# Robot vacuum cleaner, entry model

**Who it is for**
- Households with hard floors, short carpet and pets that want daily cleaning without the work.
- Sold online by an appliance brand. It travels by parcel, and nobody shows the buyer how to use it.
- Tangled hair and worn batteries cause most returns. The owner must be able to put both right with at most a cross-head screwdriver.

**Targets**
- Height at most 85 mm, body at most 360 mm across; soft parts that yield may stand out.
- Mass below 3 kg.
- Suction 2,000 Pa.
- Holds 600 ml of dust, about 0.15 kg.
- Runs 100 minutes at everyday suction, drawing 22 W on average from a 14.4 V battery.
- Travels at 0.2 m/s or more and crosses 10 mm door sills.
- Reaches dirt at least 25 mm beyond the side of its body.
- Stops at stairs. Pushes furniture with less than 5 N before it reacts.
- Starts from a key on top, a phone app or the brand's infrared remote.

**Must fit**
- The brand's dock: 19 V, 0.6 A, with an infrared homing beam. Its two sprung contacts are 72 mm apart, 45 mm behind the robot's front, and reach 8 to 12 mm above the floor. They need targets at least 12 mm square.

**Standards and shipping**
- IEC 60335-2-2 for household vacuum cleaners, UN 38.3 for the battery.
- Survives parcel handling in its carton.

**Volume, cost and maker**
- 100,000 a year.
- A cheap product: cost counts for more than finish.
- The maker is a plastics moulder with a hand assembly line. Its moulds open straight or with side slides, with no collapsing or unscrewing cores. Nothing may need adjusting or fitting on the line.

The designer's answer:

## What the floor asks

I plan for 2.6 kg, or 25.5 N. About 9 N should rest on each drive wheel and 8 N on the nose, an estimate until the first robot is weighed. The hardest drive case is a 10 mm sill. A 65 mm wheel that climbs it needs 9 N × 23.5 mm = 0.21 N m. The other cases are hair in every bearing, knocks at 0.26 m/s, and a parcel drop.

## A low disc without a turret

A round body can turn beside furniture without catching a corner. A laser turret would map the room, but it adds about 20 mm. On this 78 mm body that makes 98 mm, over the limit, and it costs more than a cheap product can carry. The robot therefore finds its way by bumper, infrared eyes and cliff sensors.

The dust bin sets the height. Its rim stands 65 mm above the floor, its lid ends at 69.3 mm, the deck at 74 mm and the robot's rim at 78 mm. A deck 5 mm lower would also need a flatter duct and lower wheel hoods, which now end at 68.8 and 67.9 mm, and the bin would then hold only about 540 ml.

## Sweeping past the sides

Suction alone can't reach 25 mm outside the body, so two side brushes sweep dirt inward. One brush would be cheaper but would clean along walls on one side only. Each brush turns 105 mm off centre with a 91 mm reach, so it sweeps to 196 mm, 33 mm past the body.

The tufts reach back to 2.5 mm behind the middle of the disc. Wheels on the middle line would run over them, so the axles stand 15 mm behind it. The price is that the robot no longer turns within its own circle and must back off from a wall first.

## Lifting dirt from carpet

A bare suction slot would never tangle, but it leaves hair in the pile. I use a 38 mm roller with three rubber blades and three bristle rows, in a mouth 151 × 31 mm. A 385-size motor gives 0.008 N m. The gears reduce it by 4 × 22/12 = 7.3, which gives 0.059 N m before losses and about 0.045 N m after. That is 2.4 N at the blade tips, at 1,100 rpm. Shields at both roller ends and a felt ring at the driven end keep hair out of the bearings.

## Air through a bin at the tail

The bin slides out at the rear. A bin lifted out from above would need a second lid in the deck, with a seam under every sofa edge.

Air goes from the mouth through a 65 × 12 mm port into the bin, then through mesh, foam and HEPA filter into a closed box under the bin lid. It leaves by an 80 × 7 mm port and a duct to the blower. The filters swing out with the lid, so they stay in place while the bin is emptied. A silicone flap keeps dirt in when the blower stops.

The blower is a bought brushless unit. Its 56 mm impeller at 18,000 rpm has a tip speed of 53 m/s, and 0.6 × 1.2 × 53² is about 2,000 Pa with the inlet shut.

## Wheels on sprung arms

Fixed wheels would lose the floor when the belly rides up on a sill. Each wheel hangs on a 60 mm arm that drops 25 mm. The motor lies on the arm's pivot, so its leads only twist through 25°.

Three 12:48 stages give 64:1. The motor's 0.004 N m becomes 0.18 N m after about 30% losses, or 5.5 N at each tyre. The short-term peak is 0.7 N m, over three times what the sill needs. At that peak the last gear pair carries 0.7 / 0.0192 = 36 N. With a form factor of 0.3 the tooth root sees 36 / (4.5 × 0.8 × 0.3) = 33 MPa, about half of acetal's yield strength of 65 MPa. Whether the axle gear's press fit still holds that peak after creep is to be worked out; if not, the axle needs a flat. The cases are glass-filled nylon, over twice as stiff as ABS, to hold the shaft distances.

Each hub sits on a 3.5 mm square at the axle's end and is held by one M2.5 screw. A pressed hub would save the screw, but the owner couldn't take it off to clear hair from the axle. At the 0.7 N m peak the square's flats see 700 / (4.2 × 3.5² / 2) = 27 MPa on average, so the hub is glass-filled nylon too, which bears about 100 MPa.

A spring pulls 15.6 N on a horn 24.5 mm from the pivot. That presses the tyre down with about 6 N. This is less than the wheel's load, so on a hard, level floor the arm rests on its upper stop and the body doesn't bob. Traction pulls the arm down, and so does its own weight, about 50 g or 0.5 N at the axle: above roughly (9 − 6.2 − 0.5) × 60 / 38 = 3.6 N a wheel, as on carpet, the body lifts off the stop.

## The nose: caster, skids and stairs

A trailing caster carries the nose. Its 3 mm steel stem turns in a bore 19 mm long, and an O-ring holds it in, so it pulls out by hand for cleaning. Two ramped skids lift the nose on to a sill before the small roller meets it.

Cliff sensors look down at the nose and ahead of each wheel. The nose sensor is 32 mm ahead of the caster's contact, which leaves 0.13 s at 0.26 m/s, or 0.09 s while the caster still points ahead after backing. There is none at the tail, so the robot should back only over floor that it has just crossed.

## A bumper that feels a side hit

The bumper covers the front half and slides 4 mm. Two springs of 0.12 N/mm push it forward with 1.5 N, rising to 2.5 N at full travel. The two switches are turned 35° outward, so a hit from the side works them too.

## Battery, boards and leads

100 minutes at 22 W takes 37 Wh. Four 18650 cells in series give 14.4 V × 2.6 Ah = 37.4 Wh. I buy the pack with protection and thermistor, and with its UN 38.3 papers. A foam pad squeezed by 1 mm stops it rattling in transit.

The main board lies above the pack, with sockets along its edges to keep leads short. Each pin-out has its own plug, so a lead fits no socket where it would do harm. Slotted posts hold the long leads, and a loop lets the top be lifted with its key board still plugged in.

## Shapes that the moulds allow

At 100,000 a year nearly every structural piece is injection moulded: ABS for body, bin and ducts, acetal for gears and caster. Walls are mostly 2 to 3 mm with 0.6° of draft. The arm pivots lie on the joint between chassis and wheel covers. Each half then moulds its half of the bearing without a slide, and the arms drop in from above. Gaskets are die-cut foam, and the roller core is extruded and sawn.

## Assembly and the owner's screwdriver

The gear cases are greased and closed first, and the drive wheels screwed on. Pads, sensors, switches and caster go into the chassis, followed by side motors, arms, roller unit, blower, duct, boards and leads. Then come bin, top and bumper. Roller, guard, side brushes and battery go in last, from below. Nothing is adjusted.

The owner frees the roller by two finger clips and pulls out bin and caster by hand. A side brush takes one screw, the battery cover two.

## Check against the brief

- **Height, width:** met; 78.2 mm over the key and 327 mm over the bumper's rubber strip.
- **Mass:** met on the estimate of 2.6 kg.
- **Suction:** not shown. The blower gives just 2,000 Pa with its inlet shut, without any margin; leaks and losses through filters and ports are to be tested, and if the mouth gets less, a stronger blower must be bought.
- **Dust:** met by calculation. The tub holds 767 ml; the filter tray and the air box above it take 134 × 42 × 25 mm = 141 ml and the box's outlet a little more, which leaves about 617 ml. A bin 5 mm lower would lose 154 cm² × 0.5 cm = 77 ml and hold only about 540 ml, or 0.135 kg of the same dust.
- **Run time:** to be tested. The pack's 37.4 Wh covers the 36.7 Wh needed by only 2%, so a new pack just reaches 100 minutes on paper and an aged one won't. Before release the pack needs cells of 3 Ah or more, in the same 18650 size; 3 Ah gives 43 Wh. Full suction draws about 40 W and lasts under an hour.
- **Speed:** met; 75 rpm gives 0.26 m/s.
- **Sills:** to be tested. The torque is there, but both tyres climbing 10 mm at once need a grip of about 1.0, and rubber on a smooth sill gives about 0.7. Unless the tread blocks catch the edge, the controller must take sills at an angle, one tyre after the other. Above about 12 mm the tail touches.
- **Side reach:** met, 33 mm.
- **Stairs:** boards and lenses fitted, but the infrared parts aren't in the model yet; to be tested on dark and glossy floors, and for stopping in time.
- **Bump force:** met by calculation for a hit from ahead until the switches trip, 2.5 N at most plus their own force; hits from the side are to be tested. At 0.26 m/s the robot carries 0.09 J, which takes 18 mm to stop at 5 N, so a short knock above 5 N follows the bumper's 4 mm. That stays open: the robot must slow to about 0.08 m/s where its eyes see furniture, or the bumper must travel further, and the knock is to be tested.
- **Key, app, remote:** met for the key on top. App and remote stay open, as the Wi-Fi module for the main board and the infrared receiver for the bumper's window have still to be drawn.
- **Dock:** met for the contacts, with pads of 14 × 15 mm, 72 mm apart, 45 mm behind the front and 9.75 mm above the floor. Charging at 0.5 A takes over five hours. Homing on the beam stays open until the infrared receiver is drawn, and is then to be tested.
- **Owner's repairs:** met for battery, roller, side brushes and caster. Met for the drive wheels too, but with more work, as they don't come off from below. With the battery out, the owner takes off bumper and top, unhooks the arm's spring, lifts out wheel cover and arm, and undoes the hub's screw; a cross-head screwdriver does it all. The hub can't come off in the well, where it needs 4 mm to slide and has 2 mm, with the roller's gearbox close behind the left wall.
- **IEC 60335-2-2, parcel handling:** to be tested. UN 38.3 comes with the pack.
- **Cost:** not costed; parts, moulds and labour must be priced before release.

One more weak spot: on very slick floors, with friction below about 0.2, the caster may drag instead of swinging round. If tests show it, its 5 mm trail must grow, and its well too.

design.py (build123d, millimetres) builds the pieces and their assembly, and ends with product, the parts list, where each made piece names the folder of its shop programs. Its other words: bodies: what moves as one, the first standing still; joins: how the copies of a body hold; joints: a tree, each at 0 in the pose drawn; stops: copies that meet at the end of a range; couples: gears, screws, belts and cables; followers: pushed along until they touch; rolls: how it runs on the floor; springs: their two ends; cables: drawn only; order: each copy with the way it comes from, and how far; show: about six seconds of the product at work; along: threaded on before the wire is fixed; limbs: a latch, tab or flap that bends as part of its piece; yearly: how many are made in a year; spec: the ratings, loads, sizes and flows of such a product; drives: what moves each axis; tools: tool points with their payload. Part 1 of 4:

FILE: design.py
"""The nose points to -y, +x is the robot's left."""

import math

from build123d import *


ADD, CUT, KEEP, APART = Mode.ADD, Mode.SUBTRACT, Mode.INTERSECT, Mode.PRIVATE
UP = (Align.CENTER, Align.CENTER, Align.MIN)


def sin(degrees):
    return math.sin(math.radians(degrees))


def cos(degrees):
    return math.cos(math.radians(degrees))


def both(*points):
    """The points and their mirror images on the robot's right."""
    return [(side * p[0], *p[1:]) for p in points for side in (1, -1)]


def bearing(radius, angle):
    """The point at that radius, so many degrees to the left of the nose."""
    return radius * sin(angle), -radius * cos(angle)


def flat(place, x, y):
    """Where a point of a placed piece lies in the plan."""
    return tuple((place * Pos(x, y)).position)[:2]


# Moulding and fastening
WALL = 2.4
THIN = 2.0
DRAFT = 0.6
SHUT_OFF = 3  # the draft where a mould's halves shut on each other
LEAN = sin(DRAFT) / cos(DRAFT)
BOSS_D, PILOT_D, CLEAR_D = 6.0, 2.3, 3.3  # for tapping screws 2.9
SMALL_BOSS_D, SMALL_PILOT_D, SMALL_CLEAR_D = 4.6, 1.7, 2.5  # for tapping screws 2.2
PILOT_DEPTH = 9
ROOT_R, SMALL_ROOT_R = 1, 0.7  # inside corners: half of a wall, and half of a boss's or a small piece's wall

# Skin
BODY_R = 162.5
HEIGHT = 78
SKIRT_Z = 17.5  # lower edge of bumper and rear wall
CREASE_R, CREASE_Z = 162, 73
RIM_R, RIM_FLAT_R = 149, 152.5
PLATE_R, PLATE_T = 144, 3.2
DECK_Z, DECK_TOP, SPRUE_HOLE = 71.6, 74, 8
SEAM_Y = 3
BUMP, SWAY = 4, 2.3  # travel of the bumper, and the room for its ends to swing sideways
BUMPER_END_Y = SEAM_Y - BUMP - 0.5
STRIP_Z, STRIP_T, STRIP_R = 29, 1.8, 164.2
WINDOW_Z, WINDOW_TOP, WINDOW_R, WINDOW_T, WINDOW_ARC = 31, 58.3, 161.2, 1, 166
KEY_Y, KEY_L, KEY_W, KEY_SPLIT_X = -78.5, 28, 17.6, -2.8
BEZEL_L, BEZEL_W = 34, 23

# Chassis
FLOOR_Z, FLOOR_T = 10, 3
FLOOR_TOP = FLOOR_Z + FLOOR_T
FLANGE_Z, FLANGE_R = 20, 159.7
FLANGE_TOP = FLANGE_Z + FLOOR_T
BELLY_Y, BELLY_R, BELLY_SLOPE = 6, 141, 6.5
DISH_R, DISH_SLOPE = 26, 7  # hollows for the side brushes
TOWERS, TOWER_Z = both((65, -113), (64, -40), (127.5, 60.5), (103, 86)), 42
BAY_X, BAY_Y, BAY_TOP, BAY_END, DOOR_LEAN = 91.5, 54, 56, 122, 3.2
RIB_T, RIB_TOP = 1.8, 22
VENTS, VENT_Z, VENT_TOP, VENT_W = [74 + 5.5 * k for k in range(8)], 28, 56, 2.6
CROSS_RIBS = [(37, 78, -88), (37, 102, -49.5), (37, 102, -30), (40, 70, -9), (93, 126, BAY_Y + 2 + RIB_T / 2), (93, 124, 86), (19, 49, -108)]
LONG_RIBS = [(55, -100, -3), (73, -66, -12), (24, -138, -100)]
POWER_AT, POWER_Z, POWER_L, POWER_W = (-108.5, 66.5), 15.5, 25, 17
SIDE_FORK, SIDE_FORK_TOP, SWITCH_FORK, SWITCH_FORK_TOP = (99, -74.5), 63, (-72, -4), 55  # slotted posts that hold the long leads

# Battery
BATTERY_Y, PACK_L, PACK_W = -80.5, 70, 37.4
POCKET_L, POCKET_W, POCKET_TOP, BATTERY_PAD_T = 72, 39.2, 51.4, 3
HATCH_AT, HATCH_L, HATCH_W, HATCH_GAP = (-6, BATTERY_Y), 111, 41.6, 0.45
HATCH_SCREWS = [(HATCH_AT[0] + s * 50, BATTERY_Y) for s in (1, -1)]
ALCOVE, ALCOVE_TOP = (-50, -30, BATTERY_Y - 13, BATTERY_Y + 13), 34  # beside the pack, for its plug
JACK_X, JACK_L, JACK_W, JACK_PITCH, JACK_BACK, JACK_MOUTH, JACK_GRIP = -44.5, 14.6, 7.4, 4.5, 9, -7, -13  # JST EL, 3 ways; heights from the alcove's roof
PADS, PAD_W, PAD_T, PAD_TAB_X, PAD_TAB_W, PAD_FOLD = both((36, -119)), 15, 0.5, 7.7, 4, 4
BLADE_Y, BLADE_W, BLADE_H, RECEPTACLE_L = 5, 2.8, 7.5, 13  # a 2.8 x 0.5 tab to DIN 46244

# Caster
CASTER_Y, CASTER_TRAIL, CASTER_R, CASTER_W, CASTER_PIN_D, CASTER_PIN_L = -120, 5, 11, 16, 3, 21
CASTER_WELL_R, CASTER_ROOF, CASTER_BEARING_TOP = 17.5, 29, 48
STEM_D, STEM_Z, STEM_L, STEM_GROOVE, STEM_HEAD_R, STEM_HEAD_H = 3, 23.8, 27, 24.5, 2.75, 1.3  # a thin stem in a long bore, so that the trail can swing it
STEM_PLAY = 0.15  # at the top of its drafted bore
FORK_COLLAR_D, FORK_COLLAR_H = 5.5, 0.5  # the nose rests on it
RING_BORE, RING_CORD, RING_GROOVE_W = 2.4, 0.5, 0.7  # an O-ring holds the caster in; it pulls out by hand for cleaning
SKID_X, SKID_T, SKID_Z = 21, 3, 5  # ramps beside the caster lift the nose on to a sill

# Bumper fittings
BUMPER_BOSSES = both(bearing(156.6, 25), bearing(156.6, 52))
RETAINER_R, RETAINER_OUT, RETAINER_ARC, RETAINER_TOP, RETAINER_LOW, RETAINER_SPAN = 151.5, 159.6, 57, 19.6, 16.4, 23.5
BUMPER_BOSS_TOP, RECESS_Y = 29.6, bearing(WINDOW_R, WINDOW_ARC / 2)[1] + 0.4
BUMPER_INSIDE = [(158.5, CREASE_Z - 1), (159, STRIP_Z + 0.5), (BODY_R - WALL - 0.1, STRIP_Z - 2.5), (BODY_R - WALL, SKIRT_Z)]
SHOE_X, SIDE_RIBS, SHOE_Z = 17.5, both((147.5, -54)), FLANGE_TOP + 0.2  # the bumper slides on the chassis with these
GUIDE_PEGS, GUIDE_D = both((36, -146.5)), 4
BUMPER_SPRINGS, BUMPER_SPRING_D, BUMPER_SPRING_WIRE, BUMPER_SPRING_L = both((26, -155, 27)), 6, 0.4, 16
BUMP_SWITCH_AT, BUMP_SWITCH_TURN, PUSHER_X = (128, -74), 35, 129.3  # turned outward, so a hit from the side works it as far as one from ahead
EYES, EYE_R, EYE_SPAN, RECEIVER_X = (-44, 0, 44), 144.5, 12, 19.5  # bearings of the infrared pairs
EYE_TUNNEL, EYE_REACH, EYE_H, EYE_WALL, EYE_PEGS, EYE_PEG_D = 5.2, 9, 6, 1.3, [(0, 0), (0, -5)], 2

# Microswitch 12.8 x 6.6 x 5.8
SWITCH_T, SWITCH_PITCH, SWITCH_HOLE, SWITCH_PRESSED = 5.8, 6.5, 2.2, 5.95
LEVER_AT, LEVER_L, LEVER_LIFT = (-5.4, 5.3), 10.8, 20

# Boards
BOARD_T = 1.6
MAIN_Z, MAIN_X, MAIN_FRONT, MAIN_REAR, MAIN_CORNER = 55, 70, -135, -51, 35
MAIN_SCREWS = both((64, -57), (52, -108))
BAR_Z, BAR_IN, BAR_OUT, BAR_ARC = 40, 138.5, 152, 50
BAR_SCREWS = both(bearing(145, 33))
KEY_BOARD_Z, KEY_BOARD_L, KEY_BOARD_W, KEY_SCREWS = 66.9, 50, 26, both((21, KEY_Y))
TACT_X, TACT_H, KEY_TRAVEL = 5.5, 1.5, 0.25
KEY_SEAT = DECK_Z - 0.3  # the key's flange stays clear of the bezel, so the switch is never held down
CLIFFS = [Pos(0, -147.5), Pos(149, -19) * Rot(0, 0, 90), Pos(-149, -19) * Rot(0, 0, -90)]
CLIFF_Z, CLIFF_L, CLIFF_SPAN, CLIFF_SCREW_X = 29, 27, (-7.6, 3.7), 10.5
LENSES, LENS_L, LENS_W, LENS_SEAT = both((2.7, 0)), 3.9, 4.2, FLANGE_Z + 1.4

# Side-entry sockets round the main board: series, ways, middle of the mouth, turn from facing ahead. Each pin-out has a plug of its own,
# so a lead fits no socket where it would do harm; for that, "brush", "keys" and "dock" have one way empty
SERIES = {"PH": (2, 3.9, 6, 4.8), "XH": (2.5, 4.9, 7, 6.1), "VH": (3.96, 3.9, 9.4, 8.5)}  # JST: pitch, width beyond the end pins, depth, height
PLUG_OUT, VH_PINS_BACK, VH_HOLE = 2, 13.4, 1.7
SOCKETS = {
    "battery": ("VH", 3, -41.5, MAIN_REAR + 4, 180), "switch": ("VH", 2, -53.5, MAIN_REAR + 4, 180), "roller": ("XH", 2, 40, MAIN_REAR, 180), "blower": ("XH", 4, 52, MAIN_REAR, 180),
    "eyes": ("PH", 8, -19, MAIN_FRONT, 0), "nose cliff": ("PH", 4, -3, MAIN_FRONT, 0), "keys": ("PH", 5, 10, MAIN_FRONT, 0), "dock": ("XH", 3, 22.3, MAIN_FRONT, 0),
}
SIDES = {"left": 1, "right": -1}
for side, s in SIDES.items():
    SOCKETS |= {f"{side} {name}": ("PH", ways, s * MAIN_X, y, s * 90) for name, ways, y in (("wheel", 6, -69.5), ("drop", 2, -81), ("cliff", 4, -90.5))}
    SOCKETS |= {f"{side} {name}": ("PH", ways, s * (MAIN_X - MAIN_CORNER + back), MAIN_FRONT + back, s * 45) for name, ways, back in (("brush", 3, 13.7), ("bump", 2, 7))}
BAR_PADS_TURN, LEAD_PITCH = -11, 2
BAR_PADS, KEY_PADS, CLIFF_PADS = bearing(145, BAR_PADS_TURN), (0, KEY_Y - 11), (0, -5.8)  # where the leads are soldered

# Wheel modules. A gear case's z runs along its shafts, its x from the motor to the output.
TYRE_R, TYRE_W, RIM_OUT, TREADS, TYRE_STRETCH = 32.5, 15, 29, 30, 0.4
RIM_WALL, TREAD_H, RIM_LUGS, LUG_H, LUG_L, LUG_W = 1.8, 1.4, 10, 0.9, 6, 5
PINION_TEETH, GEAR_TEETH, MODULES, SHIFT = 12, 48, (0.5, 0.7, 0.8), 0.3
SHAFTS = [sum(MODULES[:k]) * (PINION_TEETH + GEAR_TEETH) / 2 for k in (1, 2, 3)]
ARM_L, ARM_TILT, ARM_DROP = SHAFTS[-1], 5, 25
HOOD_R = TYRE_R + 2.9
AXLE_Y = 15  # the tyres stand behind the side brushes' reach
PIVOT_Y, PIVOT_Z = AXLE_Y - ARM_L * cos(ARM_TILT), TYRE_R + ARM_L * sin(ARM_TILT)
CASE_X = 120.8
CASE_FLOOR, CASE_RIM, CASE_TOP, CASE_WALL = 2, 11.9, 13.5, 2
GEAR_Z, GEAR_STEP, GEAR_TOP, GEAR_W = 2.4, 7.8, 11.3, 3.5
WHEEL_CASE = [(0, 14.2), (SHAFTS[1], 20), (ARM_L, 22.4)]
WHEEL_CASE_SCREWS = [(21, 14.7), (21, -14.7), (83.6, 0)]
SLEEVE_D, SLEEVE_L, TRUNNION_D, CRADLE_D = 28, 21, 8, 27.85  # the drafted sleeve is 27.6 where it lies in its cradle
TRUNNION_CRADLE_D = TRUNNION_D + 0.3
HORN_L, HORN_T, FINGER_T = 24.5, 3.5, 2.8
HORN_ANGLE, FINGER_ANGLE = 90 + ARM_TILT + ARM_DROP / 2, 90 + ARM_TILT + ARM_DROP
PIN_D, AXLE_D, AXLE_SQUARE, BUSH_D, BUSH_L, BUSH_Z = 2, 5, 3.5, 9, 5, (-7.5, 8.5)
TYRE_Z, HUB_END, PIN_Z, PIN_L, GEAR_HUB_R, THRUST_D = -15.8, -8, -3.5, 16, 3.8, 4.4
TYRE_MIDDLE, BUSH_PRESS = TYRE_Z + TYRE_W / 2, 0.09
HUB_SEAT, AXLE_END = TYRE_Z + 2.2, TYRE_Z + 3.6  # the screw's head lies inside the hub and clamps it to the axle's end
AXLE_TEETH_TOP, AXLE_GEAR_TOP, PINION_TOP = GEAR_STEP - 0.9, BUSH_Z[1] - 0.55, GEAR_Z + GEAR_W + 0.5
WELL, WELL_CORNER = (102.8, 137.7, AXLE_Y - 75.3, AXLE_Y + 35.3), 5
COVER_SCREWS, COVER_BOSS_D, COVER_SOCKET_D = [(95.5, 46), (108, -67.6), (145.2, -37)], 6.6, 9.4  # sockets on the first two bosses locate the cover
COVER_ROOF = TYRE_R + WHEEL_CASE[-1][1]
SPRING_D, WHEEL_SPRING_WIRE, SPRING_X, SPRING_POST_Y = 7, 0.9, CASE_X + CASE_RIM - HORN_T / 2, AXLE_Y + 22
SPRING_Y, SPRING_Z = PIVOT_Y - HORN_L * sin(ARM_DROP / 2) + 3.8, PIVOT_Z + HORN_L * cos(ARM_DROP / 2)
SPRING_L = SPRING_POST_Y - 2 - SPRING_Y
SPRING_SPAN = SPRING_L + 6.6  # inside its hooks, from the horn's hole to the back of the post
DROP_SWITCH_X, DROP_SWITCH_Y = 112, PIVOT_Y + FINGER_T / 2 - 0.2 + SWITCH_PRESSED
ARMS = {s: Location(Plane((s * CASE_X, PIVOT_Y, PIVOT_Z), (0, cos(ARM_TILT), -sin(ARM_TILT)), (s, 0, 0))) for s in (1, -1)}
MOTOR_D, MOTOR_L, MOTOR_SCREW, ENCODER_L = 24.4, 30.8, 8.5, 8  # size 370

# Side brushes
BRUSH_X, BRUSH_Y, BRUSH_R, BRUSH_POSE, BRUSH_ARMS = 105, -88.5, 91, 15, 3
TUFT_W, TUFT_T, TUFT_FALL, TUFT_KNEE, TUFT_ROOT, ARM_END = 5.5, 2, 17, 50, 14, 30
BRUSH_HUB_R, BRUSH_HUB_Z, BRUSH_HUB_TOP, BRUSH_SHAFT_Z, BRUSH_SQUARE = 11, 9.5, 17.2, 13.5, 5
GEARMOTOR_EARS, GEARMOTOR_EAR_Z, GEARMOTOR_H, GEARMOTOR_CAN_X = (-14.5, 41.5), 9, 11, 23
GEARMOTORS = {s: Pos(s * BRUSH_X, BRUSH_Y, FLANGE_TOP) * Rot(0, 0, 270 - s * 75) for s in (1, -1)}

# Roller unit
ROLLER_Y, ROLLER_R, TUNNEL_R, TUNNEL_X = 28, 19, 20.5, 77
CORE_D, CORE_HEX, CORE_FROM, CORE_TO, ROLLER_ROWS = 22, 12, -69, 74, 3
SLOT_IN, SLOT_OUT, SLOT_W, SLOT_NECK, SLOT_PLAY = 7.8, 9.6, 4.6, 2.2, 0.1  # the core's T-slots
CORE_L, CAP_R, SPIGOT_D = CORE_TO - CORE_FROM, 15, 16
JOURNAL_D, JOURNAL_BUSH_D, JOURNAL_BUSH_L, JOURNAL_BUSH_Z, FELT_D, FELT_T, LID_BUSH_Z = 10, 14, 6, 0.1, 13, 1, GEAR_TOP + 0.15
IDLER_TEETH, OUTPUT_TEETH, IDLER_HUB_Z = 32, 22, 6.6
IDLER_X = SHAFTS[0] + MODULES[1] * (PINION_TEETH + IDLER_TEETH) / 2
OUTPUT_X = IDLER_X + MODULES[1] * (IDLER_TEETH + OUTPUT_TEETH) / 2
ROLLER_CASE = [(0, 14.2), (24, 15.4), (OUTPUT_X, 11.6)]
ROLLER_CASE_SCREWS, ROLLER_CASE_EARS = [(-9, 13), (45, 13.6), (8, -16)], [(25, 19.5), (21, -19.5)]
ROLLER_MOTOR_D, ROLLER_MOTOR_L, ROLLER_MOTOR_SCREW, ROLLER_RISE = 27.7, 37.8, 8, 30  # size 385
DRIVE_X = TUNNEL_X + THIN
DRIVE = Location(Plane((DRIVE_X, ROLLER_Y - OUTPUT_X * cos(ROLLER_RISE), ROLLER_R + OUTPUT_X * sin(ROLLER_RISE)), (0, cos(ROLLER_RISE), -sin(ROLLER_RISE)), (1, 0, 0)))
ROLLER = Location(Plane((0, ROLLER_Y, ROLLER_R), (0, cos(ROLLER_RISE), -sin(ROLLER_RISE)), (1, 0, 0)))
PEG, BLOCK_W, BLOCK_X, BLOCK_L, POCKET_END = 5, 12, -84, 12, -90
HOUSING_SCREWS, HOUSING_PEGS, HOUSING_PEG_D = both((62, 4.3), (62, 51.6)), both((70, 4.3)), 3
GUARD, GUARD_Z, GUARD_RAMP, MOUTH = (-96, 99, -10, 60), 4.8, 7, (-74, 76.8, 12.5, 43.5)
DRIVE_OPENING = (TUNNEL_X, DRIVE_X + 18.4, 8.5, 41)  # in the floor, for the gear case
SCRAPER = [(MOUTH[3] + y, z) for y, z in ((7, GUARD_Z), (7, GUARD_Z - 1), (1.6, GUARD_Z - 1), (-1.6, 0.3), (-2.6, 0.7), (1, GUARD_Z))]
HOOKS, HOOK_Z, HOOK_W = both((85, 49.4)), 21, 8
CLIPS, CLIP_TOP, CLIP_W, CLIP_EDGE = both((44, 2.2)), 21, 10, -2.7  # finger clips of the guard, and the floor's edge that they catch

# Air path
PORT_Y, INLET_Z, INLET_L, INLET_W, OUTLET_Z, OUTLET_L, OUTLET_W, LAND, PORT_GASKET_T = 51.1, 28, 65, 12, 59, 80, 7, 3.5, 3
BLOWER_Y, BLOWER_R, BLOWER_Z, BLOWER_H, BLOWER_EYE, BLOWER_GASKET_T = -26, 28, 16, 30, 28, 3
SCROLL_R, SCROLL_Z, IMPELLER_R = 31.5, 11.5, 28  # the scroll stands out over the cradle, which grips the blower's motor
SNOUT, BLOWER_LEAD = (-38, 0, 8, 26), (SCROLL_R + 1.5, -7, 17)
DUCT_Z, DUCT_TOP, DUCT_R, DUCT_WALL = 48, 67, 24, 1.8
DUCT_POSTS, DUCT_BOSSES = both((35, -43)), both((47, 38))
BIN_X, BIN_Y, BIN_R, BIN_Z, BIN_TOP, BIN_WALL = 91, 54.5, 158, FLOOR_TOP, 65, 2.2
PORT_LAND_X, PORT_LAND_Z = OUTLET_L / 2 + 5, BIN_Z + 4
PORT_BEAD_W, PORT_BEAD_H, RIM_BEAD_W, RIM_BEAD_H = 1.2, 1.4, 1, 1  # narrow beads press into the foam, so that a thumb shuts bin and lid
FLAP_Z, FLAP_T, FLAP_LAP, FLAP_OPEN, FLAP_STUDS, STUD_Z, STUD_D = 35.5, 0.5, 2, 55, (-26, 0, 26), 40, 2.6
FLAP_Y = BIN_Y + BIN_WALL + (BIN_TOP - FLAP_Z) * LEAN
LID_Z, LID_T, LID_OPEN, DOOR_TOP, BIN_OUT, SEAL_T = 67.3, 2, 270.27, 69.7, 230, 2  # the lid folds right over, against the bin's front
HINGE_Y, HINGE_R, HINGE_PIN_L, BIN_EAR, LID_LUG = BIN_Y - 4.2, 2.6, 14, (82, 90), (75.7, 81.7)
HINGE_Z = LID_Z + LID_T - HINGE_R
CLASP_X, CLASP_Y, CLASP_Z, CLASP_W, CLASP_T, CLASP_SLOT, CLASP_TIP = 88.1, 105, 49.3, 16, 1.7, 10, 5
RECESS_X, RECESS_FROM, RECESS_TO = 86.6, 94.5, 118.5  # in the bin's sides, for the clasps
FILTER_Y, FILTER_L, FILTER_W, FILTER_H, FILTER_RIM, FILTER_GASKET_T, MESH_T, FOAM_T = 80.7, 130, 38, 8, 3, 3, 0.5, 1.5
PLENUM_Z, PLENUM_WALL, PLENUM_FACE, PLENUM_LAND = 53.2, 1.6, BIN_Y + BIN_WALL + 0.7 * SEAL_T, 2.3  # the clean side of the filter, a closed box under the lid
HEPA_Z = PLENUM_Z - 0.7 * FILTER_GASKET_T - FILTER_H
TRAY_WALL, TRAY_FLOOR, TRAY_TOP = 1.6, HEPA_Z - FOAM_T - MESH_T, PLENUM_Z - 0.6
TRAY_X, TRAY_Z = FILTER_L / 2 + 0.6 + TRAY_WALL, TRAY_FLOOR - 1.5
TAB_W, TAB_Z, TAB_BARB, LOOP_T, LOOP_WINDOW = 10, 59, 0.9, 1.9, 4.5  # the tray's end tabs, and the lid's loops that they catch in
NICHE_X, NICHE_Y, CATCH_Y, CATCH_Z, CATCH_H, CATCH_BACK, CATCH_TRAVEL = 13, 147.5, 151.2, 48.5, 16, 159.5, 3  # the port gaskets press the hook against the shell
CATCH_SPRING_D, CATCH_SPRING_WIRE, CATCH_SPRING_L = 6, 0.5, 14


# ---------------------------------------------------------------- outlines and features

def oblong(x0, x1, y0, y1, r=0, grow=0):
    with BuildSketch() as outline:
        with Locations(((x0 + x1) / 2, (y0 + y1) / 2)):
            size = abs(x1 - x0) + 2 * grow, abs(y1 - y0) + 2 * grow
            RectangleRounded(*size, r + grow) if r else Rectangle(*size)
    return outline.sketch


def plaque(at, length, width, r=0, grow=0):
    return oblong(at[0] - length / 2, at[0] + length / 2, at[1] - width / 2, at[1] + width / 2, r, grow)


def discs(points, d):
    with BuildSketch() as outline:
        with Locations(*[p[:2] for p in points]):
            Circle(d / 2)
    return outline.sketch


def hexagon(flats):
    with BuildSketch() as outline:
        RegularPolygon(flats / 2, 6, major_radius=False, rotation=30)
    return outline.sketch


def oval(at, length, width, turn=0):
    with BuildSketch() as outline:
        with Locations(at[:2]):
            SlotOverall(length, width, rotation=turn)
    return outline.sketch


def shape(*points):
    """A closed outline through corners (x, y); a point (x, y, "arc") is the middle of an arc."""
    corners = list(zip(points[-1:] + points[:-1], points, points[1:] + points[:1]))
    with BuildSketch() as outline:
        with BuildLine():
            add([Edge.make_three_point_arc(a, b[:2], c) if len(b) == 3 else Edge.make_line(b, c) for a, b, c in corners if len(c) == 2])
        make_face()
    return outline.sketch


def pebble(circles, grow=0):
    """The taut outline round circles (x, radius) that stand on the x axis."""
    upper = []
    for (x0, r0), (x1, r1) in zip(circles, circles[1:]):
        lean = math.degrees(math.asin((r1 - r0) / (x1 - x0)))
        if upper:
            upper.append((x0, r0 + grow, "arc") if lean < 0 < last else (x0 - (r0 + grow) * sin((lean + last) / 2), (r0 + grow) * cos((lean + last) / 2), "arc"))
        upper += [(x - (r + grow) * sin(lean), (r + grow) * cos(lean)) for x, r in ((x0, r0), (x1, r1))]
        last = lean
    lower = [(p[0], -p[1], *p[2:]) for p in reversed(upper)]
    return shape(*upper, (sum(circles[-1]) + grow, 0, "arc"), *lower, (circles[0][0] - circles[0][1] - grow, 0, "arc"))


def band(inner, outer, angle):
    """A ring's sector, so many degrees to each side of the nose."""
    return shape(bearing(outer, -angle), (0, -outer, "arc"), bearing(outer, angle), bearing(inner, angle), (0, -inner, "arc"), bearing(inner, -angle))


def sharp_edges(body, sense, levels=()):
    """A body's outside (1) or inside (-1) corners; with levels, those that lie at these heights."""
    sides = {}
    for face in body.faces():
        for edge in face.edges():
            if not levels or any(all(abs((edge @ t).Z - z) < 0.001 for t in (0, 0.5, 1)) for z in levels):
                sides.setdefault(edge, []).append(face)
    bend = lambda edge, one, other: one.normal_at(edge @ 0.5).cross(other.normal_at(edge @ 0.5)).dot(edge % 0.5)
    return ShapeList(edge for edge, faces in sides.items() if len(faces) == 2 and sense * bend(edge, *faces) > 0.1)


def roots(body, *levels):
    return sharp_edges(body, -1, levels)


def upright(edges):
    return edges.filter_by(lambda edge: abs((edge % 0.5).Z) > 0.95)


def pad(outline, z0, z1, taper=DRAFT, on=Plane.XY, mode=ADD, r=0):
    """Extrudes outlines from z0 to z1, narrowing on the way by the taper; r rounds every edge but those at z0."""
    start, way, solids = on.offset(z0), on.z_dir * math.copysign(1, z1 - z0), []
    for face in [f for o in (outline if isinstance(outline, list) else [outline]) for f in o.faces()]:
        with BuildPart() as prism:
            extrude(start * face, abs(z1 - z0), dir=way)
            if taper:
                draft([f for f in prism.faces() if abs(f.normal_at().dot(way)) < 0.5], Plane(start.origin, z_dir=way), taper)
            if r:
                fillet([e for e in sharp_edges(prism, 1) if (e @ 0.5 - start.origin).dot(way) > 0.01], r)
        solids.append(prism.part)
    return add(solids, mode=mode)


def cut(outline, z0, z1, taper=DRAFT, on=Plane.XY, r=0):
    pad(outline, z0, z1, taper, on, CUT, r)


def turned(*profile, at=((0, 0),), mode=ADD):
    """Revolves a profile of (radius, z) about upright axes."""
    with BuildPart() as body:
        revolve(Plane.XZ * shape(*profile), Axis.Z)
    with Locations(*at):
        return add(body.part, mode=mode)


def cove(radius, z0, z1, r):
    """The profile of a drafted round wall from its root at z0, which is rounded into the floor, to z1."""
    way, foot = math.copysign(1, z1 - z0), radius + r * (1 - sin(DRAFT)) / cos(DRAFT)
    at = lambda angle: (foot - r * sin(angle), z0 + way * r * (1 - cos(angle)))
    return [at(0), (*at(45), "arc"), at(90 - DRAFT), (radius - LEAN * abs(z1 - z0), z1)]


def bores(points, d, z0, z1, lead=0.3, taper=0, r=0):
    """Holes from their mouth at z0 to z1, with a lead-in; r rounds the corner of their floor."""
    way, narrowing = math.copysign(1, z1 - z0), abs(z1 - z0) * sin(taper) / 2
    corner = lambda angle: (d / 2 - narrowing - r * (1 - cos(angle)), z1 - way * r * (1 - sin(angle)))
    floor = [corner(0), (*corner(45), "arc"), corner(90)] if r else [corner(0)]
    turned((0, z0), (d / 2 + lead, z0), (d / 2 + narrowing, z0 + way * lead), *floor, (0, z1), at=points, mode=CUT)


def pilots(points, z0, z1, d=PILOT_D, r=0):
    """Drafted holes for tapping screws."""
    bores(points, d, z0, z1, taper=DRAFT, r=r)


def peg(points, d, z0, z1, lead=0.3):
    """Straight pins from their root at z0 to a chamfered tip at z1."""
    way = math.copysign(lead, z1 - z0)
    turned((0, z0), (d / 2, z0), (d / 2, z1 - way), (d / 2 - lead, z1), (0, z1), at=points)


def bosses(points, z0, z1, floor, d=BOSS_D, pilot=PILOT_D, r=0):
    """Screw bosses from z0 to their face at z1, with a pilot hole as far as the floor; r rounds their root and the hole's floor."""
    root = d / 2 + LEAN * abs(z1 - z0)
    if r:
        turned((0, z0), *cove(root, z0, z1, r), (0, z1), at=points)
    else:
        pad(discs(points, 2 * root), z0, z1)
    pilots(points, z1, floor, pilot, r)


def teeth(module, count, shift, turn=0):
    """A 20 degree involute gear's outline, with a backlash of 0.16 module to the pair; a tooth points along x unless it is turned by so many pitches."""
    pitch, involute = module * count / 2, lambda a: math.tan(a) - a
    base, root, tip = pitch * cos(20), pitch + module * (shift - 1.25), pitch + module * (shift + 1)
    thick = (math.pi / 2 + 2 * shift * math.tan(math.radians(20)) - 0.08) / count + involute(math.radians(20))
    start, points = max(base, root), []
    flank = [(root,)] * (root < base) + [(start,), ((start + tip) / 2, "arc"), (tip,)]
    for k in range(count):
        for side in (-1, 1):
            for r, *kind in flank[::-side]:
                angle = 2 * math.pi * (k + turn) / count + side * (thick - involute(math.acos(min(base / r, 1))))
                points.append((r * math.cos(angle), r * math.sin(angle), *kind))
    return shape(*points)


ORIGIN = [(0, 0)]
FRONT = Plane((0, 0, 0), (-1, 0, 0), (0, 1, 0))  # outlines in (-x, z), extruded along y
SIDE = Plane.YZ  # outlines in (y, z), extruded along x


# ---------------------------------------------------------------- body

def belly(inset=0):
    """The sunken middle of the chassis, with a dish for each side brush; inset by a wall it is the room inside."""
    low, high, shrink = FLOOR_Z + inset, FLANGE_Z + inset, 0.54 * inset
    with BuildPart() as tub:
        turned((0, low), (BELLY_R - shrink, low), (BELLY_R + BELLY_SLOPE - shrink, high), (0, high), at=[(0, BELLY_Y)])
        turned((0, low), (DISH_R + DISH_SLOPE + shrink, low), (DISH_R + shrink, high), (0, high), at=both((BRUSH_X, BRUSH_Y)), mode=CUT)
    return tub.part


def wells(grow=0):
    return [oblong(s * WELL[0], s * WELL[1], *WELL[2:], WELL_CORNER, grow) for s in (1, -1)]


def switch_holes(at, turn=0):
    """The outer and the inner hole of a microswitch on the robot's left."""
    return [(at[0] + k * SWITCH_PITCH / 2 * cos(turn), at[1] + k * SWITCH_PITCH / 2 * sin(turn)) for k in (1, -1)]


def switch_mount(pegs, screws, z):
    """A peg and a screw boss for each microswitch that lies at this height."""
    peg(pegs, SWITCH_HOLE - 0.1, z, z + SWITCH_T - 1)
    pad(discs(screws, SMALL_BOSS_D), z, z - 5.7)
    pilots(screws, z, z - 5.7, SMALL_PILOT_D)


def lead_forks(places, foot, top):
    """Posts with a slot that leads are pressed into, one above the other."""
    pad([place * plaque((0, 0), 7.4, 3) for place in places], foot, top)
    cut([place * plaque((0, 0), 2.3, 5) for place in places], top, top - 8.5)


def make_chassis():
    caster, battery = [(0, CASTER_Y)], (0, BATTERY_Y)
    cliff_screws = [flat(place, s * CLIFF_SCREW_X, 0) for place in CLIFFS for s in (1, -1)]
    near_ears, far_ears = ([flat(place, x, 0) for place in GEARMOTORS.values()] for x in GEARMOTOR_EARS)
    cored = [(MAIN_SCREWS, MAIN_Z), (DUCT_POSTS, DUCT_Z), (both(COVER_SCREWS[0]), PIVOT_Z)]
    with BuildPart() as underside:
        pad(discs(ORIGIN, 2 * BODY_R), FLOOR_Z, FLANGE_Z, 0)
        add(belly(), mode=CUT)
        fillet([e for e in sharp_edges(underside, 1, [FLANGE_Z]) if not e.is_closed], FLOOR_T / 2)
    with BuildPart() as pocket:  # for the battery and its plug
        pad(oblong(*ALCOVE, 2, THIN), FLOOR_Z, ALCOVE_TOP + THIN, r=THIN + ROOT_R)
        pad(plaque(battery, POCKET_L, POCKET_W, 2, THIN), FLOOR_Z, POCKET_TOP + 1.8, r=THIN + ROOT_R)
        fillet(upright(roots(pocket)), ROOT_R)
    with BuildPart() as chassis:
        with BuildSketch(Plane.XY.offset(FLOOR_Z)):
            Circle(FLANGE_R)
            add(oblong(-BODY_R, BODY_R, -BODY_R, SEAM_Y + 0.5), mode=CUT)
            with Locations((0, BUMP - SWAY + 0.3)):
                Circle(FLANGE_R - SWAY)  # room for the bumper to slide and swing
        extrude(amount=FLANGE_TOP - FLOOR_Z)
        add(belly(FLOOR_T), mode=CUT)

        # walls, ribs, pockets and towers, rounded into the floor and into each other
        pad(wells(THIN), FLOOR_Z, PIVOT_Z)
        pad([oblong(s * (BAY_X - 0.5), s * (BAY_X + FLOOR_T), BAY_Y + 2, 127.5) for s in (1, -1)], FLOOR_Z, BAY_TOP)
        pad(oblong(1 - WELL[0], -BLOWER_R - 6, BLOWER_Y + 3, BLOWER_Y + 5.6), FLOOR_Z, PIVOT_Z - 0.5)  # leads the exhaust to the rear
        with BuildPart():  # the rear rim backs the top shell's wall
            turned((FLANGE_R - 3, FLANGE_TOP), (FLANGE_R, FLANGE_TOP), (FLANGE_R - 0.8, BAY_TOP), (FLANGE_R - 2.6, BAY_TOP))
            pad(oblong(-BODY_R, BODY_R, SEAM_Y + 3, BODY_R), FLANGE_Z, BAY_TOP, mode=KEEP)
            cut(oblong(-BODY_R, BODY_R, VENTS[0] - 3, BODY_R), BAY_TOP, VENT_Z - 1)
        screen = [(153.3, BUMPER_END_Y - 3), (156, BUMPER_END_Y - 3), (156, SEAM_Y + 3), (158, SEAM_Y + 3), (158, SEAM_Y + 6), (153.3, SEAM_Y + 6)]
        pad([shape(*screen), shape(*[(-x, y) for x, y in reversed(screen)])], FLANGE_Z, DECK_Z - 1.5)  # these close the seams from behind
        pad([oblong(s * x0, s * x1, y - RIB_T / 2, y + RIB_T / 2) for s in (1, -1) for x0, x1, y in CROSS_RIBS], FLOOR_Z, RIB_TOP)
        pad([oblong(s * x - RIB_T / 2, s * x + RIB_T / 2, y0, y1) for s in (1, -1) for x, y0, y1 in LONG_RIBS], FLOOR_Z, RIB_TOP - 1)
        add(pocket.part)
        pad(discs(caster, 2 * (CASTER_WELL_R + THIN)), FLOOR_Z, CASTER_ROOF + WALL, r=THIN + ROOT_R)
        pad(discs(caster, STEM_D + 5), CASTER_ROOF, CASTER_BEARING_TOP)
        pad(discs(TOWERS, 11), FLOOR_Z, TOWER_Z + 2)
        lead_forks([Pos(p) * Rot(0, 0, 90) for p in both(SIDE_FORK)], FLANGE_Z, SIDE_FORK_TOP)
        lead_forks([Pos(SWITCH_FORK)], FLOOR_Z, SWITCH_FORK_TOP)
        cut(oblong(-BAY_X, BAY_X, BAY_Y, BODY_R + 5, grow=(BAY_TOP - FLOOR_TOP) * LEAN), BAY_TOP, FLOOR_TOP)
        add(underside.part, mode=CUT)
        creases = [e for e in roots(chassis) if abs((e @ 0).Z - (e @ 0.5).Z) > 0.01 and not (WELL[0] - 3 < abs((e @ 0.5).X) < BELLY_R and WELL[2] - 15 < (e @ 0.5).Y < BAY_Y)]
        corners = roots(chassis, FLOOR_TOP, FLANGE_TOP, CASTER_ROOF + WALL) + upright(roots(chassis)) + creases
        fillet([e for e in corners if abs((e @ 0.5).X) < FLANGE_R - 2.5], ROOT_R)
        with BuildPart() as hatch:  # the floor steps up over the battery's cover
            pad(plaque(HATCH_AT, HATCH_L, HATCH_W, 4, 2 * THIN), FLOOR_Z, FLOOR_TOP, 0)
            pad(plaque(HATCH_AT, HATCH_L, HATCH_W, 4, THIN), FLOOR_Z, FLOOR_TOP + THIN)
            add(pocket.part)
            fillet(roots(hatch, FLOOR_TOP, FLOOR_TOP + THIN), ROOT_R)

        # seats and ledges
        with BuildPart():
            pad(plaque(POWER_AT, POWER_L, POWER_W, 2, THIN), FLOOR_Z, POWER_Z + THIN)
            with BuildSketch(Plane.XY.offset(FLOOR_TOP)):  # seat of the blower's cradle
                with Locations((0, BLOWER_Y)):
                    Circle(BLOWER_R + 3.8)
                    Circle(BLOWER_R + 2.1, mode=CUT)
                    Rectangle(4 * BLOWER_R, 24, mode=KEEP)
            extrude(amount=3)
            pad([oblong(x - 5, x + 5, y + 1.1, y + 3.1) for x, y in HOOKS], FLOOR_Z, HOOK_Z)
            pad([place * plaque((0, 0), 2 * LENS_L + 4.8, LENS_W + 5) for place in CLIFFS], FLANGE_Z, CLIFF_Z - 0.1)
            for x, y, z in BUMPER_SPRINGS:
                seat = y + BUMPER_SPRING_L
                pad(shape((x - 5, seat - 8), (x - 3.2, seat - 8), (x - 3.2, seat - 0.2), (x + 3.2, seat - 0.2), (x + 3.2, seat - 8), (x + 5, seat - 8), (x + 5, seat + 2), (x - 5, seat + 2)), FLOOR_Z, z + 4)
            add(underside.part, mode=CUT)

        # screw bosses
        with BuildPart():
            for points, top in cored:
                bosses(points, FLOOR_TOP, top, top - PILOT_DEPTH, COVER_BOSS_D, r=SMALL_ROOT_R)
            bosses(both(*COVER_SCREWS[1:]), FLANGE_TOP, PIVOT_Z, FLANGE_TOP, COVER_BOSS_D, r=SMALL_ROOT_R)
            bosses(BAR_SCREWS, FLANGE_TOP, BAR_Z, FLANGE_TOP, r=SMALL_ROOT_R)
            bosses(near_ears, FLANGE_TOP, FLANGE_TOP + GEARMOTOR_EAR_Z, FLANGE_TOP, r=SMALL_ROOT_R)
            bosses(far_ears, FLOOR_TOP, FLANGE_TOP + GEARMOTOR_EAR_Z, FLOOR_TOP, r=SMALL_ROOT_R)
            turned((0, FLOOR_TOP + THIN), *cove(BOSS_D / 2 + 0.2, FLOOR_TOP + THIN, FLOOR_TOP + 11, SMALL_ROOT_R), (0, FLOOR_TOP + 11), at=HATCH_SCREWS)
        bosses(cliff_screws, FLANGE_TOP, CLIFF_Z, FLANGE_TOP - 0.4, SMALL_BOSS_D, SMALL_PILOT_D, SMALL_ROOT_R)

        # from below
        with BuildPart():
            pad([oblong(x - SKID_T / 2, x + SKID_T / 2, -150, -100) for x in (SKID_X, -SKID_X)], FLANGE_Z + 1, SKID_Z)
            skid = [(-145, FLANGE_Z + 1), (-145, 16.8), (CASTER_Y - 7, SKID_Z), (CASTER_Y + 8, SKID_Z), (CASTER_Y + 16, FLOOR_Z), (CASTER_Y + 16, FLOOR_Z + 1), (-133, FLOOR_Z + 1), (-139.5, FLANGE_Z + 1)]
            pad(shape(*skid), -30, 30, 0, SIDE, KEEP)
            peg(GUIDE_PEGS, GUIDE_D, FLANGE_Z, SKIRT_Z)
        fillet(roots(chassis, FLOOR_Z), ROOT_R)
        switch_mount(*map(both, switch_holes(BUMP_SWITCH_AT, BUMP_SWITCH_TURN)), FLANGE_TOP)
        with BuildPart(mode=CUT):  # the hollows
            pad(wells(), FLOOR_Z, PIVOT_Z)
            pad(plaque(HATCH_AT, HATCH_L, HATCH_W, 4), FLOOR_Z, FLOOR_Z + THIN, 0)
            pad(plaque(battery, POCKET_L, POCKET_W, 2), FLOOR_Z, POCKET_TOP, r=ROOT_R)
            pad(oblong(*ALCOVE, 2), FLOOR_Z, ALCOVE_TOP, r=ROOT_R)
            pad(plaque((JACK_X, BATTERY_Y), JACK_W + 0.4, JACK_L + 0.4), ALCOVE_TOP, ALCOVE_TOP + THIN, 0)
            pad(discs(caster, 2 * CASTER_WELL_R), FLOOR_Z, CASTER_ROOF, r=ROOT_R)
            pad(plaque(POWER_AT, POWER_L, POWER_W, 2), FLOOR_Z, POWER_Z, r=SMALL_ROOT_R)
            pad(plaque(POWER_AT, 19.3, 13), POWER_Z, POWER_Z + THIN, 0)  # cut-out of a 21 x 15 rocker switch
            pad(discs(TOWERS, 7.2), FLOOR_Z, TOWER_Z - WALL, r=0.5)
            pad(discs(TOWERS, CLEAR_D), TOWER_Z - WALL, TOWER_Z, 0)
            for points, top in cored:
                pad(discs(points, 4.2), FLOOR_Z, top - PILOT_DEPTH - 1.5, r=SMALL_ROOT_R)
            pad([plaque(p, PAD_W + 2.2, PAD_W + 0.4) for p in PADS], FLOOR_Z, FLOOR_Z + PAD_T / 2, 0)
            pad([plaque((x + s * (PAD_TAB_X + 0.3), y + off), 1.2, width + 0.4) for x, y in PADS for s, off, width in ((1, 0, PAD_TAB_W), (-1, 0, PAD_TAB_W), (1, BLADE_Y, BLADE_W))], FLOOR_Z, FLOOR_TOP, 0)
        pilots(HATCH_SCREWS, FLOOR_Z + THIN, FLOOR_Z + THIN + PILOT_DEPTH, r=SMALL_ROOT_R)
        bores(caster, STEM_D + STEM_PLAY + (CASTER_BEARING_TOP - CASTER_ROOF) * LEAN, CASTER_ROOF, CASTER_BEARING_TOP, taper=DRAFT)
        bores(caster, STEM_D + STEM_PLAY, CASTER_BEARING_TOP, CASTER_BEARING_TOP - 1, 0.2)
        bores(TOWERS, 7, TOWER_Z + 2, TOWER_Z)

        # openings
        with BuildSketch(Plane.XY.offset(FLOOR_Z)):
            add(oblong(-TUNNEL_X, TUNNEL_X, ROLLER_Y - TUNNEL_R, ROLLER_Y + TUNNEL_R))
            add(oblong(*DRIVE_OPENING))
            add(plaque(((POCKET_END - TUNNEL_X) / 2, ROLLER_Y), -POCKET_END - TUNNEL_X, BLOCK_W + 0.6))
            add([plaque((x, y - 0.65), HOOK_W + 0.8, 3.5) for x, y in HOOKS])
            add([oblong(x - CLIP_W / 2, x + CLIP_W / 2, CLIP_EDGE + 0.4, y + 1.3, grow=0.4) for x, y in CLIPS])
            add([discs(HOUSING_SCREWS, CLEAR_D), discs(HOUSING_PEGS, HOUSING_PEG_D + 0.2)])
            add(discs([(0, BLOWER_Y)], SPRUE_HOLE))  # the sprue is drilled out; the blower and its cradle close the hole
        extrude(amount=FLOOR_T, mode=CUT)
        with BuildSketch(Plane.XY.offset(FLOOR_Z)):  # the bay's floor ends early, so that the tail can dip while the nose is on a sill
            add(oblong(-BAY_X, BAY_X, BAY_END - 16, BODY_R))
            with Locations((0, BELLY_Y)):
                Circle(BELLY_R - 2, mode=CUT)
            add(oblong(-BAY_X, BAY_X, BAY_END, BODY_R))
        extrude(amount=FLOOR_T + 2 * ROOT_R, mode=CUT)
        with BuildSketch(Plane.XY.offset(FLANGE_Z)):
            add(discs(both((BRUSH_X, BRUSH_Y)), 10.3))
            add([place * plaque(p, LENS_L + 0.25, LENS_W + 0.25) for place in CLIFFS for p in LENSES])
            add([oval((x, y - 5), 26.4, 9.4, 90) for x, y in BUMPER_BOSSES])
        extrude(amount=FLOOR_T, mode=CUT)
        cut([place * plaque(p, LENS_L + 0.45, LENS_W + 3) for place in CLIFFS for p in LENSES], CLIFF_Z, LENS_SEAT)
        for side in (1, -1):  # cradles of the arms
            cut(discs([(PIVOT_Y, PIVOT_Z)], CRADLE_D), side * (WELL[0] - 2.4), side * (WELL[0] + WELL_CORNER), 0, SIDE)
            cut(discs([(PIVOT_Y, PIVOT_Z)], TRUNNION_CRADLE_D), side * (WELL[1] - 1), side * (WELL[1] + 2.4), 0, SIDE)
    return chassis.part


def make_battery_cover():
    with BuildPart() as cover:
        pad(plaque(HATCH_AT, HATCH_L, HATCH_W, 4, -HATCH_GAP), FLOOR_Z, FLOOR_Z + THIN, 0)
        cut(discs(HATCH_SCREWS, CLEAR_D), FLOOR_Z, FLOOR_Z + THIN, 0)
    return cover.part


def make_battery_pad():
    with BuildPart() as foam:
        pad(plaque((0, 0), 46, 30, 2), 0, BATTERY_PAD_T, 0)
    return foam.part


def make_charging_pad(folded=True):
    """A plate whose two tabs pass through the floor and are folded over it; a blade stands up for the lead's receptacle."""
    high, t, x = FLOOR_T + PAD_T / 2, PAD_T, PAD_TAB_X
    upright = lambda top: [(x + t, top), (x, top)]
    leg = lambda *end: [(x - t, 0), (x - t + 2 * t * sin(45), 2 * t * (1 - cos(45)), "arc"), (x + t, 2 * t), *end, (x, 2 * t), (x - t + t * sin(45), 2 * t - t * cos(45), "arc"), (x - t, t)]
    half = leg((x + t, high + t), (x - PAD_FOLD + t, high + t), (x - PAD_FOLD + t, high), (x, high)) if folded else leg(*upright(high + PAD_FOLD - t / 2))
    with BuildPart() as contact:
        pad(shape(*half, *[(-p[0], *p[1:]) for p in reversed(half)]), -PAD_TAB_W / 2, PAD_TAB_W / 2, 0, Plane.XZ)
        pad(shape(*leg(*upright(high + BLADE_H)), (0, t), (0, 0)), -BLADE_Y - BLADE_W / 2, -BLADE_Y + BLADE_W / 2, 0, Plane.XZ)
        pad(plaque((0, 0), 2 * (x - t) - 0.4, PAD_W, 1), 0, t, 0)
    return contact.part


def doorway(half, low, top):
    """The bin's door as seen from behind; its edges lean for the mould."""
    flare = lambda z: half + (DOOR_TOP - z) * sin(DOOR_LEAN) / cos(DOOR_LEAN)
    return shape((-flare(low), low), (flare(low), low), (flare(top), top), (-flare(top), top))


def make_top_shell():
    inner = BODY_R - WALL
    with BuildPart() as shell:
        turned((0, DECK_Z), (RIM_R + 2, DECK_Z), (RIM_R + 3, HEIGHT - WALL), (156.6, HEIGHT - 3.6, "arc"), (CREASE_R - WALL, CREASE_Z - 1.1), (inner, SKIRT_Z), (BODY_R, SKIRT_Z),
               (CREASE_R, CREASE_Z), (157.6, HEIGHT - 1.4, "arc"), (RIM_FLAT_R, HEIGHT), (RIM_R + 0.1, HEIGHT), (RIM_R, DECK_TOP), (0, DECK_TOP))
        fillet(roots(shell, HEIGHT - WALL, CREASE_Z - 1.1), WALL / 2)
        with BuildPart(mode=CUT):  # the bumper takes the place of the front half of the rim
            pad(oblong(-170, 170, -170, SEAM_Y), SKIRT_Z, HEIGHT, 0)
            cut(discs(ORIGIN, 2 * RIM_R - 1), DECK_Z, DECK_TOP, 0)
        pad(band(RIM_R - 2.8, RIM_R - 0.8, 54), DECK_Z, DECK_Z - 4)
        cut(doorway(BAY_X - 0.2, SKIRT_Z, DOOR_TOP), BAY_Y, 170, 0, FRONT)  # door of the bin
        cut([oblong(y - VENT_W / 2, y + VENT_W / 2, VENT_Z, VENT_TOP, 1) for y in VENTS], 170, 95, 0, SIDE)  # exhaust
        cut([oblong(y - VENT_W / 2, y + VENT_W / 2, VENT_Z, VENT_TOP, 1) for y in VENTS], -170, -95, 0, SIDE)

        # ribs under the deck; those over the bin hold it down
        pad([oblong(x - 0.7, x + 0.7, BIN_Y + 4, end) for x, end in both((25, 146), (70, 131))], DECK_Z, DOOR_TOP)
        pad([oblong(-98, 98, y - 0.7, y + 0.7) for y in (-46, -30, -14, 8, 30, 46)], DECK_Z, DECK_Z - 2.3)
        pad([oblong(x - 0.7, x + 0.7, -end, 46) for x, end in both((45, 137), (90, 114))], DECK_Z, DECK_Z - 2)
        pad([oblong(s * (BAY_X + 0.2), s * (BAY_X + 2), BAY_Y + 2, 120) for s in (1, -1)], DECK_Z, BAY_TOP + 0.4)
        cut(oblong(SOCKETS["switch"][2] - 6, SOCKETS["battery"][2] + 8, MAIN_REAR - 8, MAIN_REAR + 10, 2), DECK_Z - 3, DECK_TOP, 0)  # over the latches of the supply plugs
        pad(discs(TOWERS, 7.2), DECK_Z, TOWER_Z)
        pilots(TOWERS, TOWER_Z, TOWER_Z + PILOT_DEPTH)
        cut(discs(TOWERS, 4.2), DECK_TOP, TOWER_Z + PILOT_DEPTH + 1.5)
        bosses(KEY_SCREWS, DECK_Z, KEY_BOARD_Z + BOARD_T, DECK_TOP, SMALL_BOSS_D, SMALL_PILOT_D)
        cut([oval((0, KEY_Y), KEY_L + 3.2, KEY_W + 3.2), discs(ORIGIN, SPRUE_HOLE)], DECK_Z, DECK_TOP, 0)
    return shell.part


def make_top_plate():
    top = DECK_TOP + PLATE_T
    with BuildPart() as plate:
        turned((0, DECK_TOP), (PLATE_R, DECK_TOP), (PLATE_R, top - 0.5), (PLATE_R - 0.15, top - 0.15, "arc"), (PLATE_R - 0.5, top), (0, top))
        cut(oval((0, KEY_Y), BEZEL_L + 0.3, BEZEL_W + 0.3), DECK_TOP, top, 0)
        cut(discs([(BEZEL_L / 2 - 0.5, KEY_Y)], 4), DECK_TOP, DECK_TOP + 2, 0)  # for the stub of the bezel's gate
    return plate.part

def make_key_bezel():
    edge = DECK_TOP + PLATE_T + 0.15
    lean = 2 * (edge - DECK_TOP) * math.tan(math.radians(DRAFT))
    with BuildPart() as bezel:
        pad(oval((0, 0), KEY_L + 2.9, KEY_W + 2.9), DECK_TOP, DECK_Z)
        pad(oval((0, 0), BEZEL_L, BEZEL_W), DECK_TOP, edge)
        pad(oval((0, 0), BEZEL_L - lean, BEZEL_W - lean), edge, HEIGHT + 0.2, 64)
        cut(oval((0, 0), KEY_L + 0.6, KEY_W + 0.6), DECK_Z, HEIGHT + 0.2)
    return bezel.part


def key_outline(side, grow=0, gap=0.15):
    """The part of the oval to one side of the split."""
    r, centre, edge = KEY_W / 2 + grow, side * (KEY_L - KEY_W) / 2, KEY_SPLIT_X + side * gap
    return shape((edge, -r), (centre, -r), (centre + side * r, 0, "arc"), (centre, r), (edge, r))


def key_cap(side, seat):
    pad(key_outline(side, 1.2), seat - 1.2, seat, 0)
    pad(key_outline(side), seat, HEIGHT + 0.2)
    cut(key_outline(side, -1.3, 1.45), seat - 1.2, HEIGHT - 1.2, r=SMALL_ROOT_R)


def make_power_key():
    with BuildPart() as key:
        key_cap(1, KEY_SEAT)
        pad(discs([(TACT_X, 0)], 2.4), HEIGHT - 1.2, KEY_BOARD_Z + BOARD_T + TACT_H)
        fillet(roots(key, HEIGHT - 1.2), SMALL_ROOT_R)
    return key.part


def make_light_guide():
    with BuildPart() as guide:
        key_cap(-1, DECK_Z)
        pad(discs([(-6.5, y) for y in (KEY_W / 2, -KEY_W / 2)], 1.8), DECK_Z - 1.2, KEY_BOARD_Z + BOARD_T + 0.2, 0)  # feet, which the board stops under a finger
    return guide.part


# ---------------------------------------------------------------- bumper

def bumper_eyes():
    """Apertures behind the window as seen from ahead, each with its y;"""
    r, z = BODY_R - WALL, BAR_Z + 5.5
    eyes = [(plaque((r * sin(a) + s * EYE_SPAN / 2 * cos(a), z), 8.8 * cos(a), 11, 2), -r * cos(a)) for a in EYES for s in (1, -1)]
    return eyes + [(plaque((-RECEIVER_X, z), 13, 11, 2), -r)]


def make_bumper():
    inner = BODY_R - WALL
    with BuildPart() as room:
        turned((0, SKIRT_Z), (inner + 0.4, SKIRT_Z), (inner, CREASE_Z - 4), (0, CREASE_Z - 4))
    with BuildPart() as bumper:
        turned((BODY_R, SKIRT_Z), (CREASE_R, CREASE_Z), (157.6, HEIGHT - 2.4, "arc"), (RIM_FLAT_R, HEIGHT - 1.4), (RIM_FLAT_R - 0.3, HEIGHT - 0.25), (RIM_R, HEIGHT),
               (RIM_R, DECK_TOP + 1.4), (RIM_FLAT_R, DECK_TOP + 0.7), (155.6, HEIGHT - 4.3, "arc"), *BUMPER_INSIDE)
        fillet(roots(bumper, CREASE_Z - 1), WALL / 2)
        pad(oblong(-170, 170, -170, BUMPER_END_Y), 0, 80, 0, mode=KEEP)
        with BuildPart(mode=CUT):  # recess for window and rubber strip
            turned((WINDOW_R, STRIP_Z), (BODY_R + 1, STRIP_Z - 0.2), (BODY_R + 1, WINDOW_TOP + 0.4), (WINDOW_R, WINDOW_TOP + 0.2))
            pad(oblong(-170, 170, -170, RECESS_Y), 0, 80, 0, mode=KEEP)
        for aperture, y in bumper_eyes():
            cut(aperture, y - 12, y + 12, DRAFT, FRONT)
        with BuildPart():  # bosses, spring seats and switch pushers
            for x, y in BUMPER_BOSSES:
                with BuildPart():
                    pad(shape((x - 3.3, y - 9), (x + 3.3, y - 9), (x + 3, y), (x, y + 3, "arc"), (x - 3, y)), RETAINER_TOP, BUMPER_BOSS_TOP, 0)
                    pad(shape((y - 10, RETAINER_TOP), (y + 4, RETAINER_TOP), (y + 4, BUMPER_BOSS_TOP - 0.3), (y - 10, BUMPER_BOSS_TOP)), x - 4, x + 4, 0, SIDE, KEEP)
            seats = [(x, z) for x, y, z in BUMPER_SPRINGS]
            pad(discs(seats, BUMPER_SPRING_D + 1), -BODY_R, BUMPER_SPRINGS[0][1], DRAFT, FRONT)
            pad(discs(seats, 4.8), BUMPER_SPRINGS[0][1], BUMPER_SPRINGS[0][1] + 5, 2, FRONT)
            cut(discs(seats, 2.4), BUMPER_SPRINGS[0][1] + 5, BUMPER_SPRINGS[0][1] - 3, DRAFT, FRONT)
            with BuildPart():  # the pushers lie against the levers
                pad([plaque(p, 6.4, 2.6) for p in both((PUSHER_X, FLANGE_TOP + SWITCH_T / 2))], -102, -78, DRAFT, FRONT)
                cut([Pos(p) * Rot(0, 0, s * BUMP_SWITCH_TURN) * oblong(-15, 15, -SWITCH_PRESSED - BUMP * cos(BUMP_SWITCH_TURN), 10) for p, s in zip(both(BUMP_SWITCH_AT), (1, -1))], FLANGE_Z, BUMPER_BOSS_TOP, 0)
            pad([plaque(p, 7, 3) for p in both((SHOE_X, SHOE_Z + 1.5))], -BODY_R, 2 * BUMP - FLANGE_R, DRAFT, FRONT)
            add(room.part, mode=KEEP)
        with BuildPart():
            pad([plaque(p, 10, 2.4) for p in SIDE_RIBS], HEIGHT, SHOE_Z)
            turned((0, SHOE_Z), (inner + 0.4, SHOE_Z), (inner + 0.4, CREASE_Z), (RIM_R, HEIGHT - 1.5), (0, HEIGHT - 1.5), mode=KEEP)
        fillet([e for e in upright(roots(bumper)) if e.length > 20 and (e @ 0.5).Y < 2 * RECESS_Y], ROOT_R)
        pilots(BUMPER_BOSSES, RETAINER_TOP, BUMPER_BOSS_TOP - 1.7)
    return bumper.part


def make_sensor_window():
    with BuildPart() as window:
        pad(band(WINDOW_R, WINDOW_R + WINDOW_T, WINDOW_ARC / 2), WINDOW_Z, WINDOW_TOP, 0)
    return window.part


def make_bumper_strip():
    with BuildPart() as strip:
        pad(band(WINDOW_R, STRIP_R, WINDOW_ARC / 2), STRIP_Z, STRIP_Z + STRIP_T, 0)
    return strip.part


def make_bumper_retainer():
    with BuildPart() as retainer:
        with BuildSketch(Plane.XY.offset(SKIRT_Z)):
            add(band(RETAINER_R, RETAINER_OUT, RETAINER_ARC))
            add([oblong(x - 5, x + 5, y - 7, y + 4.4, 2) for x, y in GUIDE_PEGS])
            add([oval((x, y - BUMP / 2), GUIDE_D + BUMP + 0.1, GUIDE_D + 0.5, 90) for x, y in GUIDE_PEGS], mode=CUT)
        extrude(amount=RETAINER_TOP - SKIRT_Z)
        pad(band(RETAINER_R, RETAINER_OUT, RETAINER_SPAN), SKIRT_Z, RETAINER_LOW, 0)  # thicker between the middle screws
        cut(discs(BUMPER_BOSSES, CLEAR_D), SKIRT_Z, RETAINER_TOP, 0)
    return retainer.part


def coil(outer, wire, length):
    with BuildPart() as spring:
        Cylinder(outer / 2, length, align=UP)
        Cylinder(outer / 2 - wire, length, align=UP, mode=CUT)
    return spring.part


def make_bumper_spring():
    return coil(BUMPER_SPRING_D, BUMPER_SPRING_WIRE, BUMPER_SPRING_L)


# ---------------------------------------------------------------- caster

def make_caster_fork():
    cheek = CASTER_W / 2 + 0.3
    with BuildPart() as fork:
        pad(discs(ORIGIN, 2 * CASTER_WELL_R - 2), STEM_Z, STEM_Z + 2.2, 0)
        pad(discs(ORIGIN, STEM_D + 5), STEM_Z + 2.2, CASTER_ROOF - FORK_COLLAR_H, 0)
        fillet(roots(fork), ROOT_R)
        pad(discs(ORIGIN, FORK_COLLAR_D), CASTER_ROOF - FORK_COLLAR_H, CASTER_ROOF, 0)
        with BuildPart():
            pad([oblong(s * (cheek - 0.1), s * (cheek + 2.6), -10, 12) for s in (1, -1)], STEM_Z, 4)
            pad(shape((-9, STEM_Z), (CASTER_TRAIL - 2.8, CASTER_R - 2.8), (CASTER_TRAIL, CASTER_R - 4, "arc"), (CASTER_TRAIL + 4, CASTER_R - 0.4), (11, STEM_Z)), -12, 12, 0, SIDE, KEEP)
        bores(ORIGIN, STEM_D - 0.05, STEM_Z, CASTER_ROOF)
        cut(discs([(CASTER_TRAIL, CASTER_R)], CASTER_PIN_D - 0.03), -12, 12, 0, SIDE)
    return fork.part
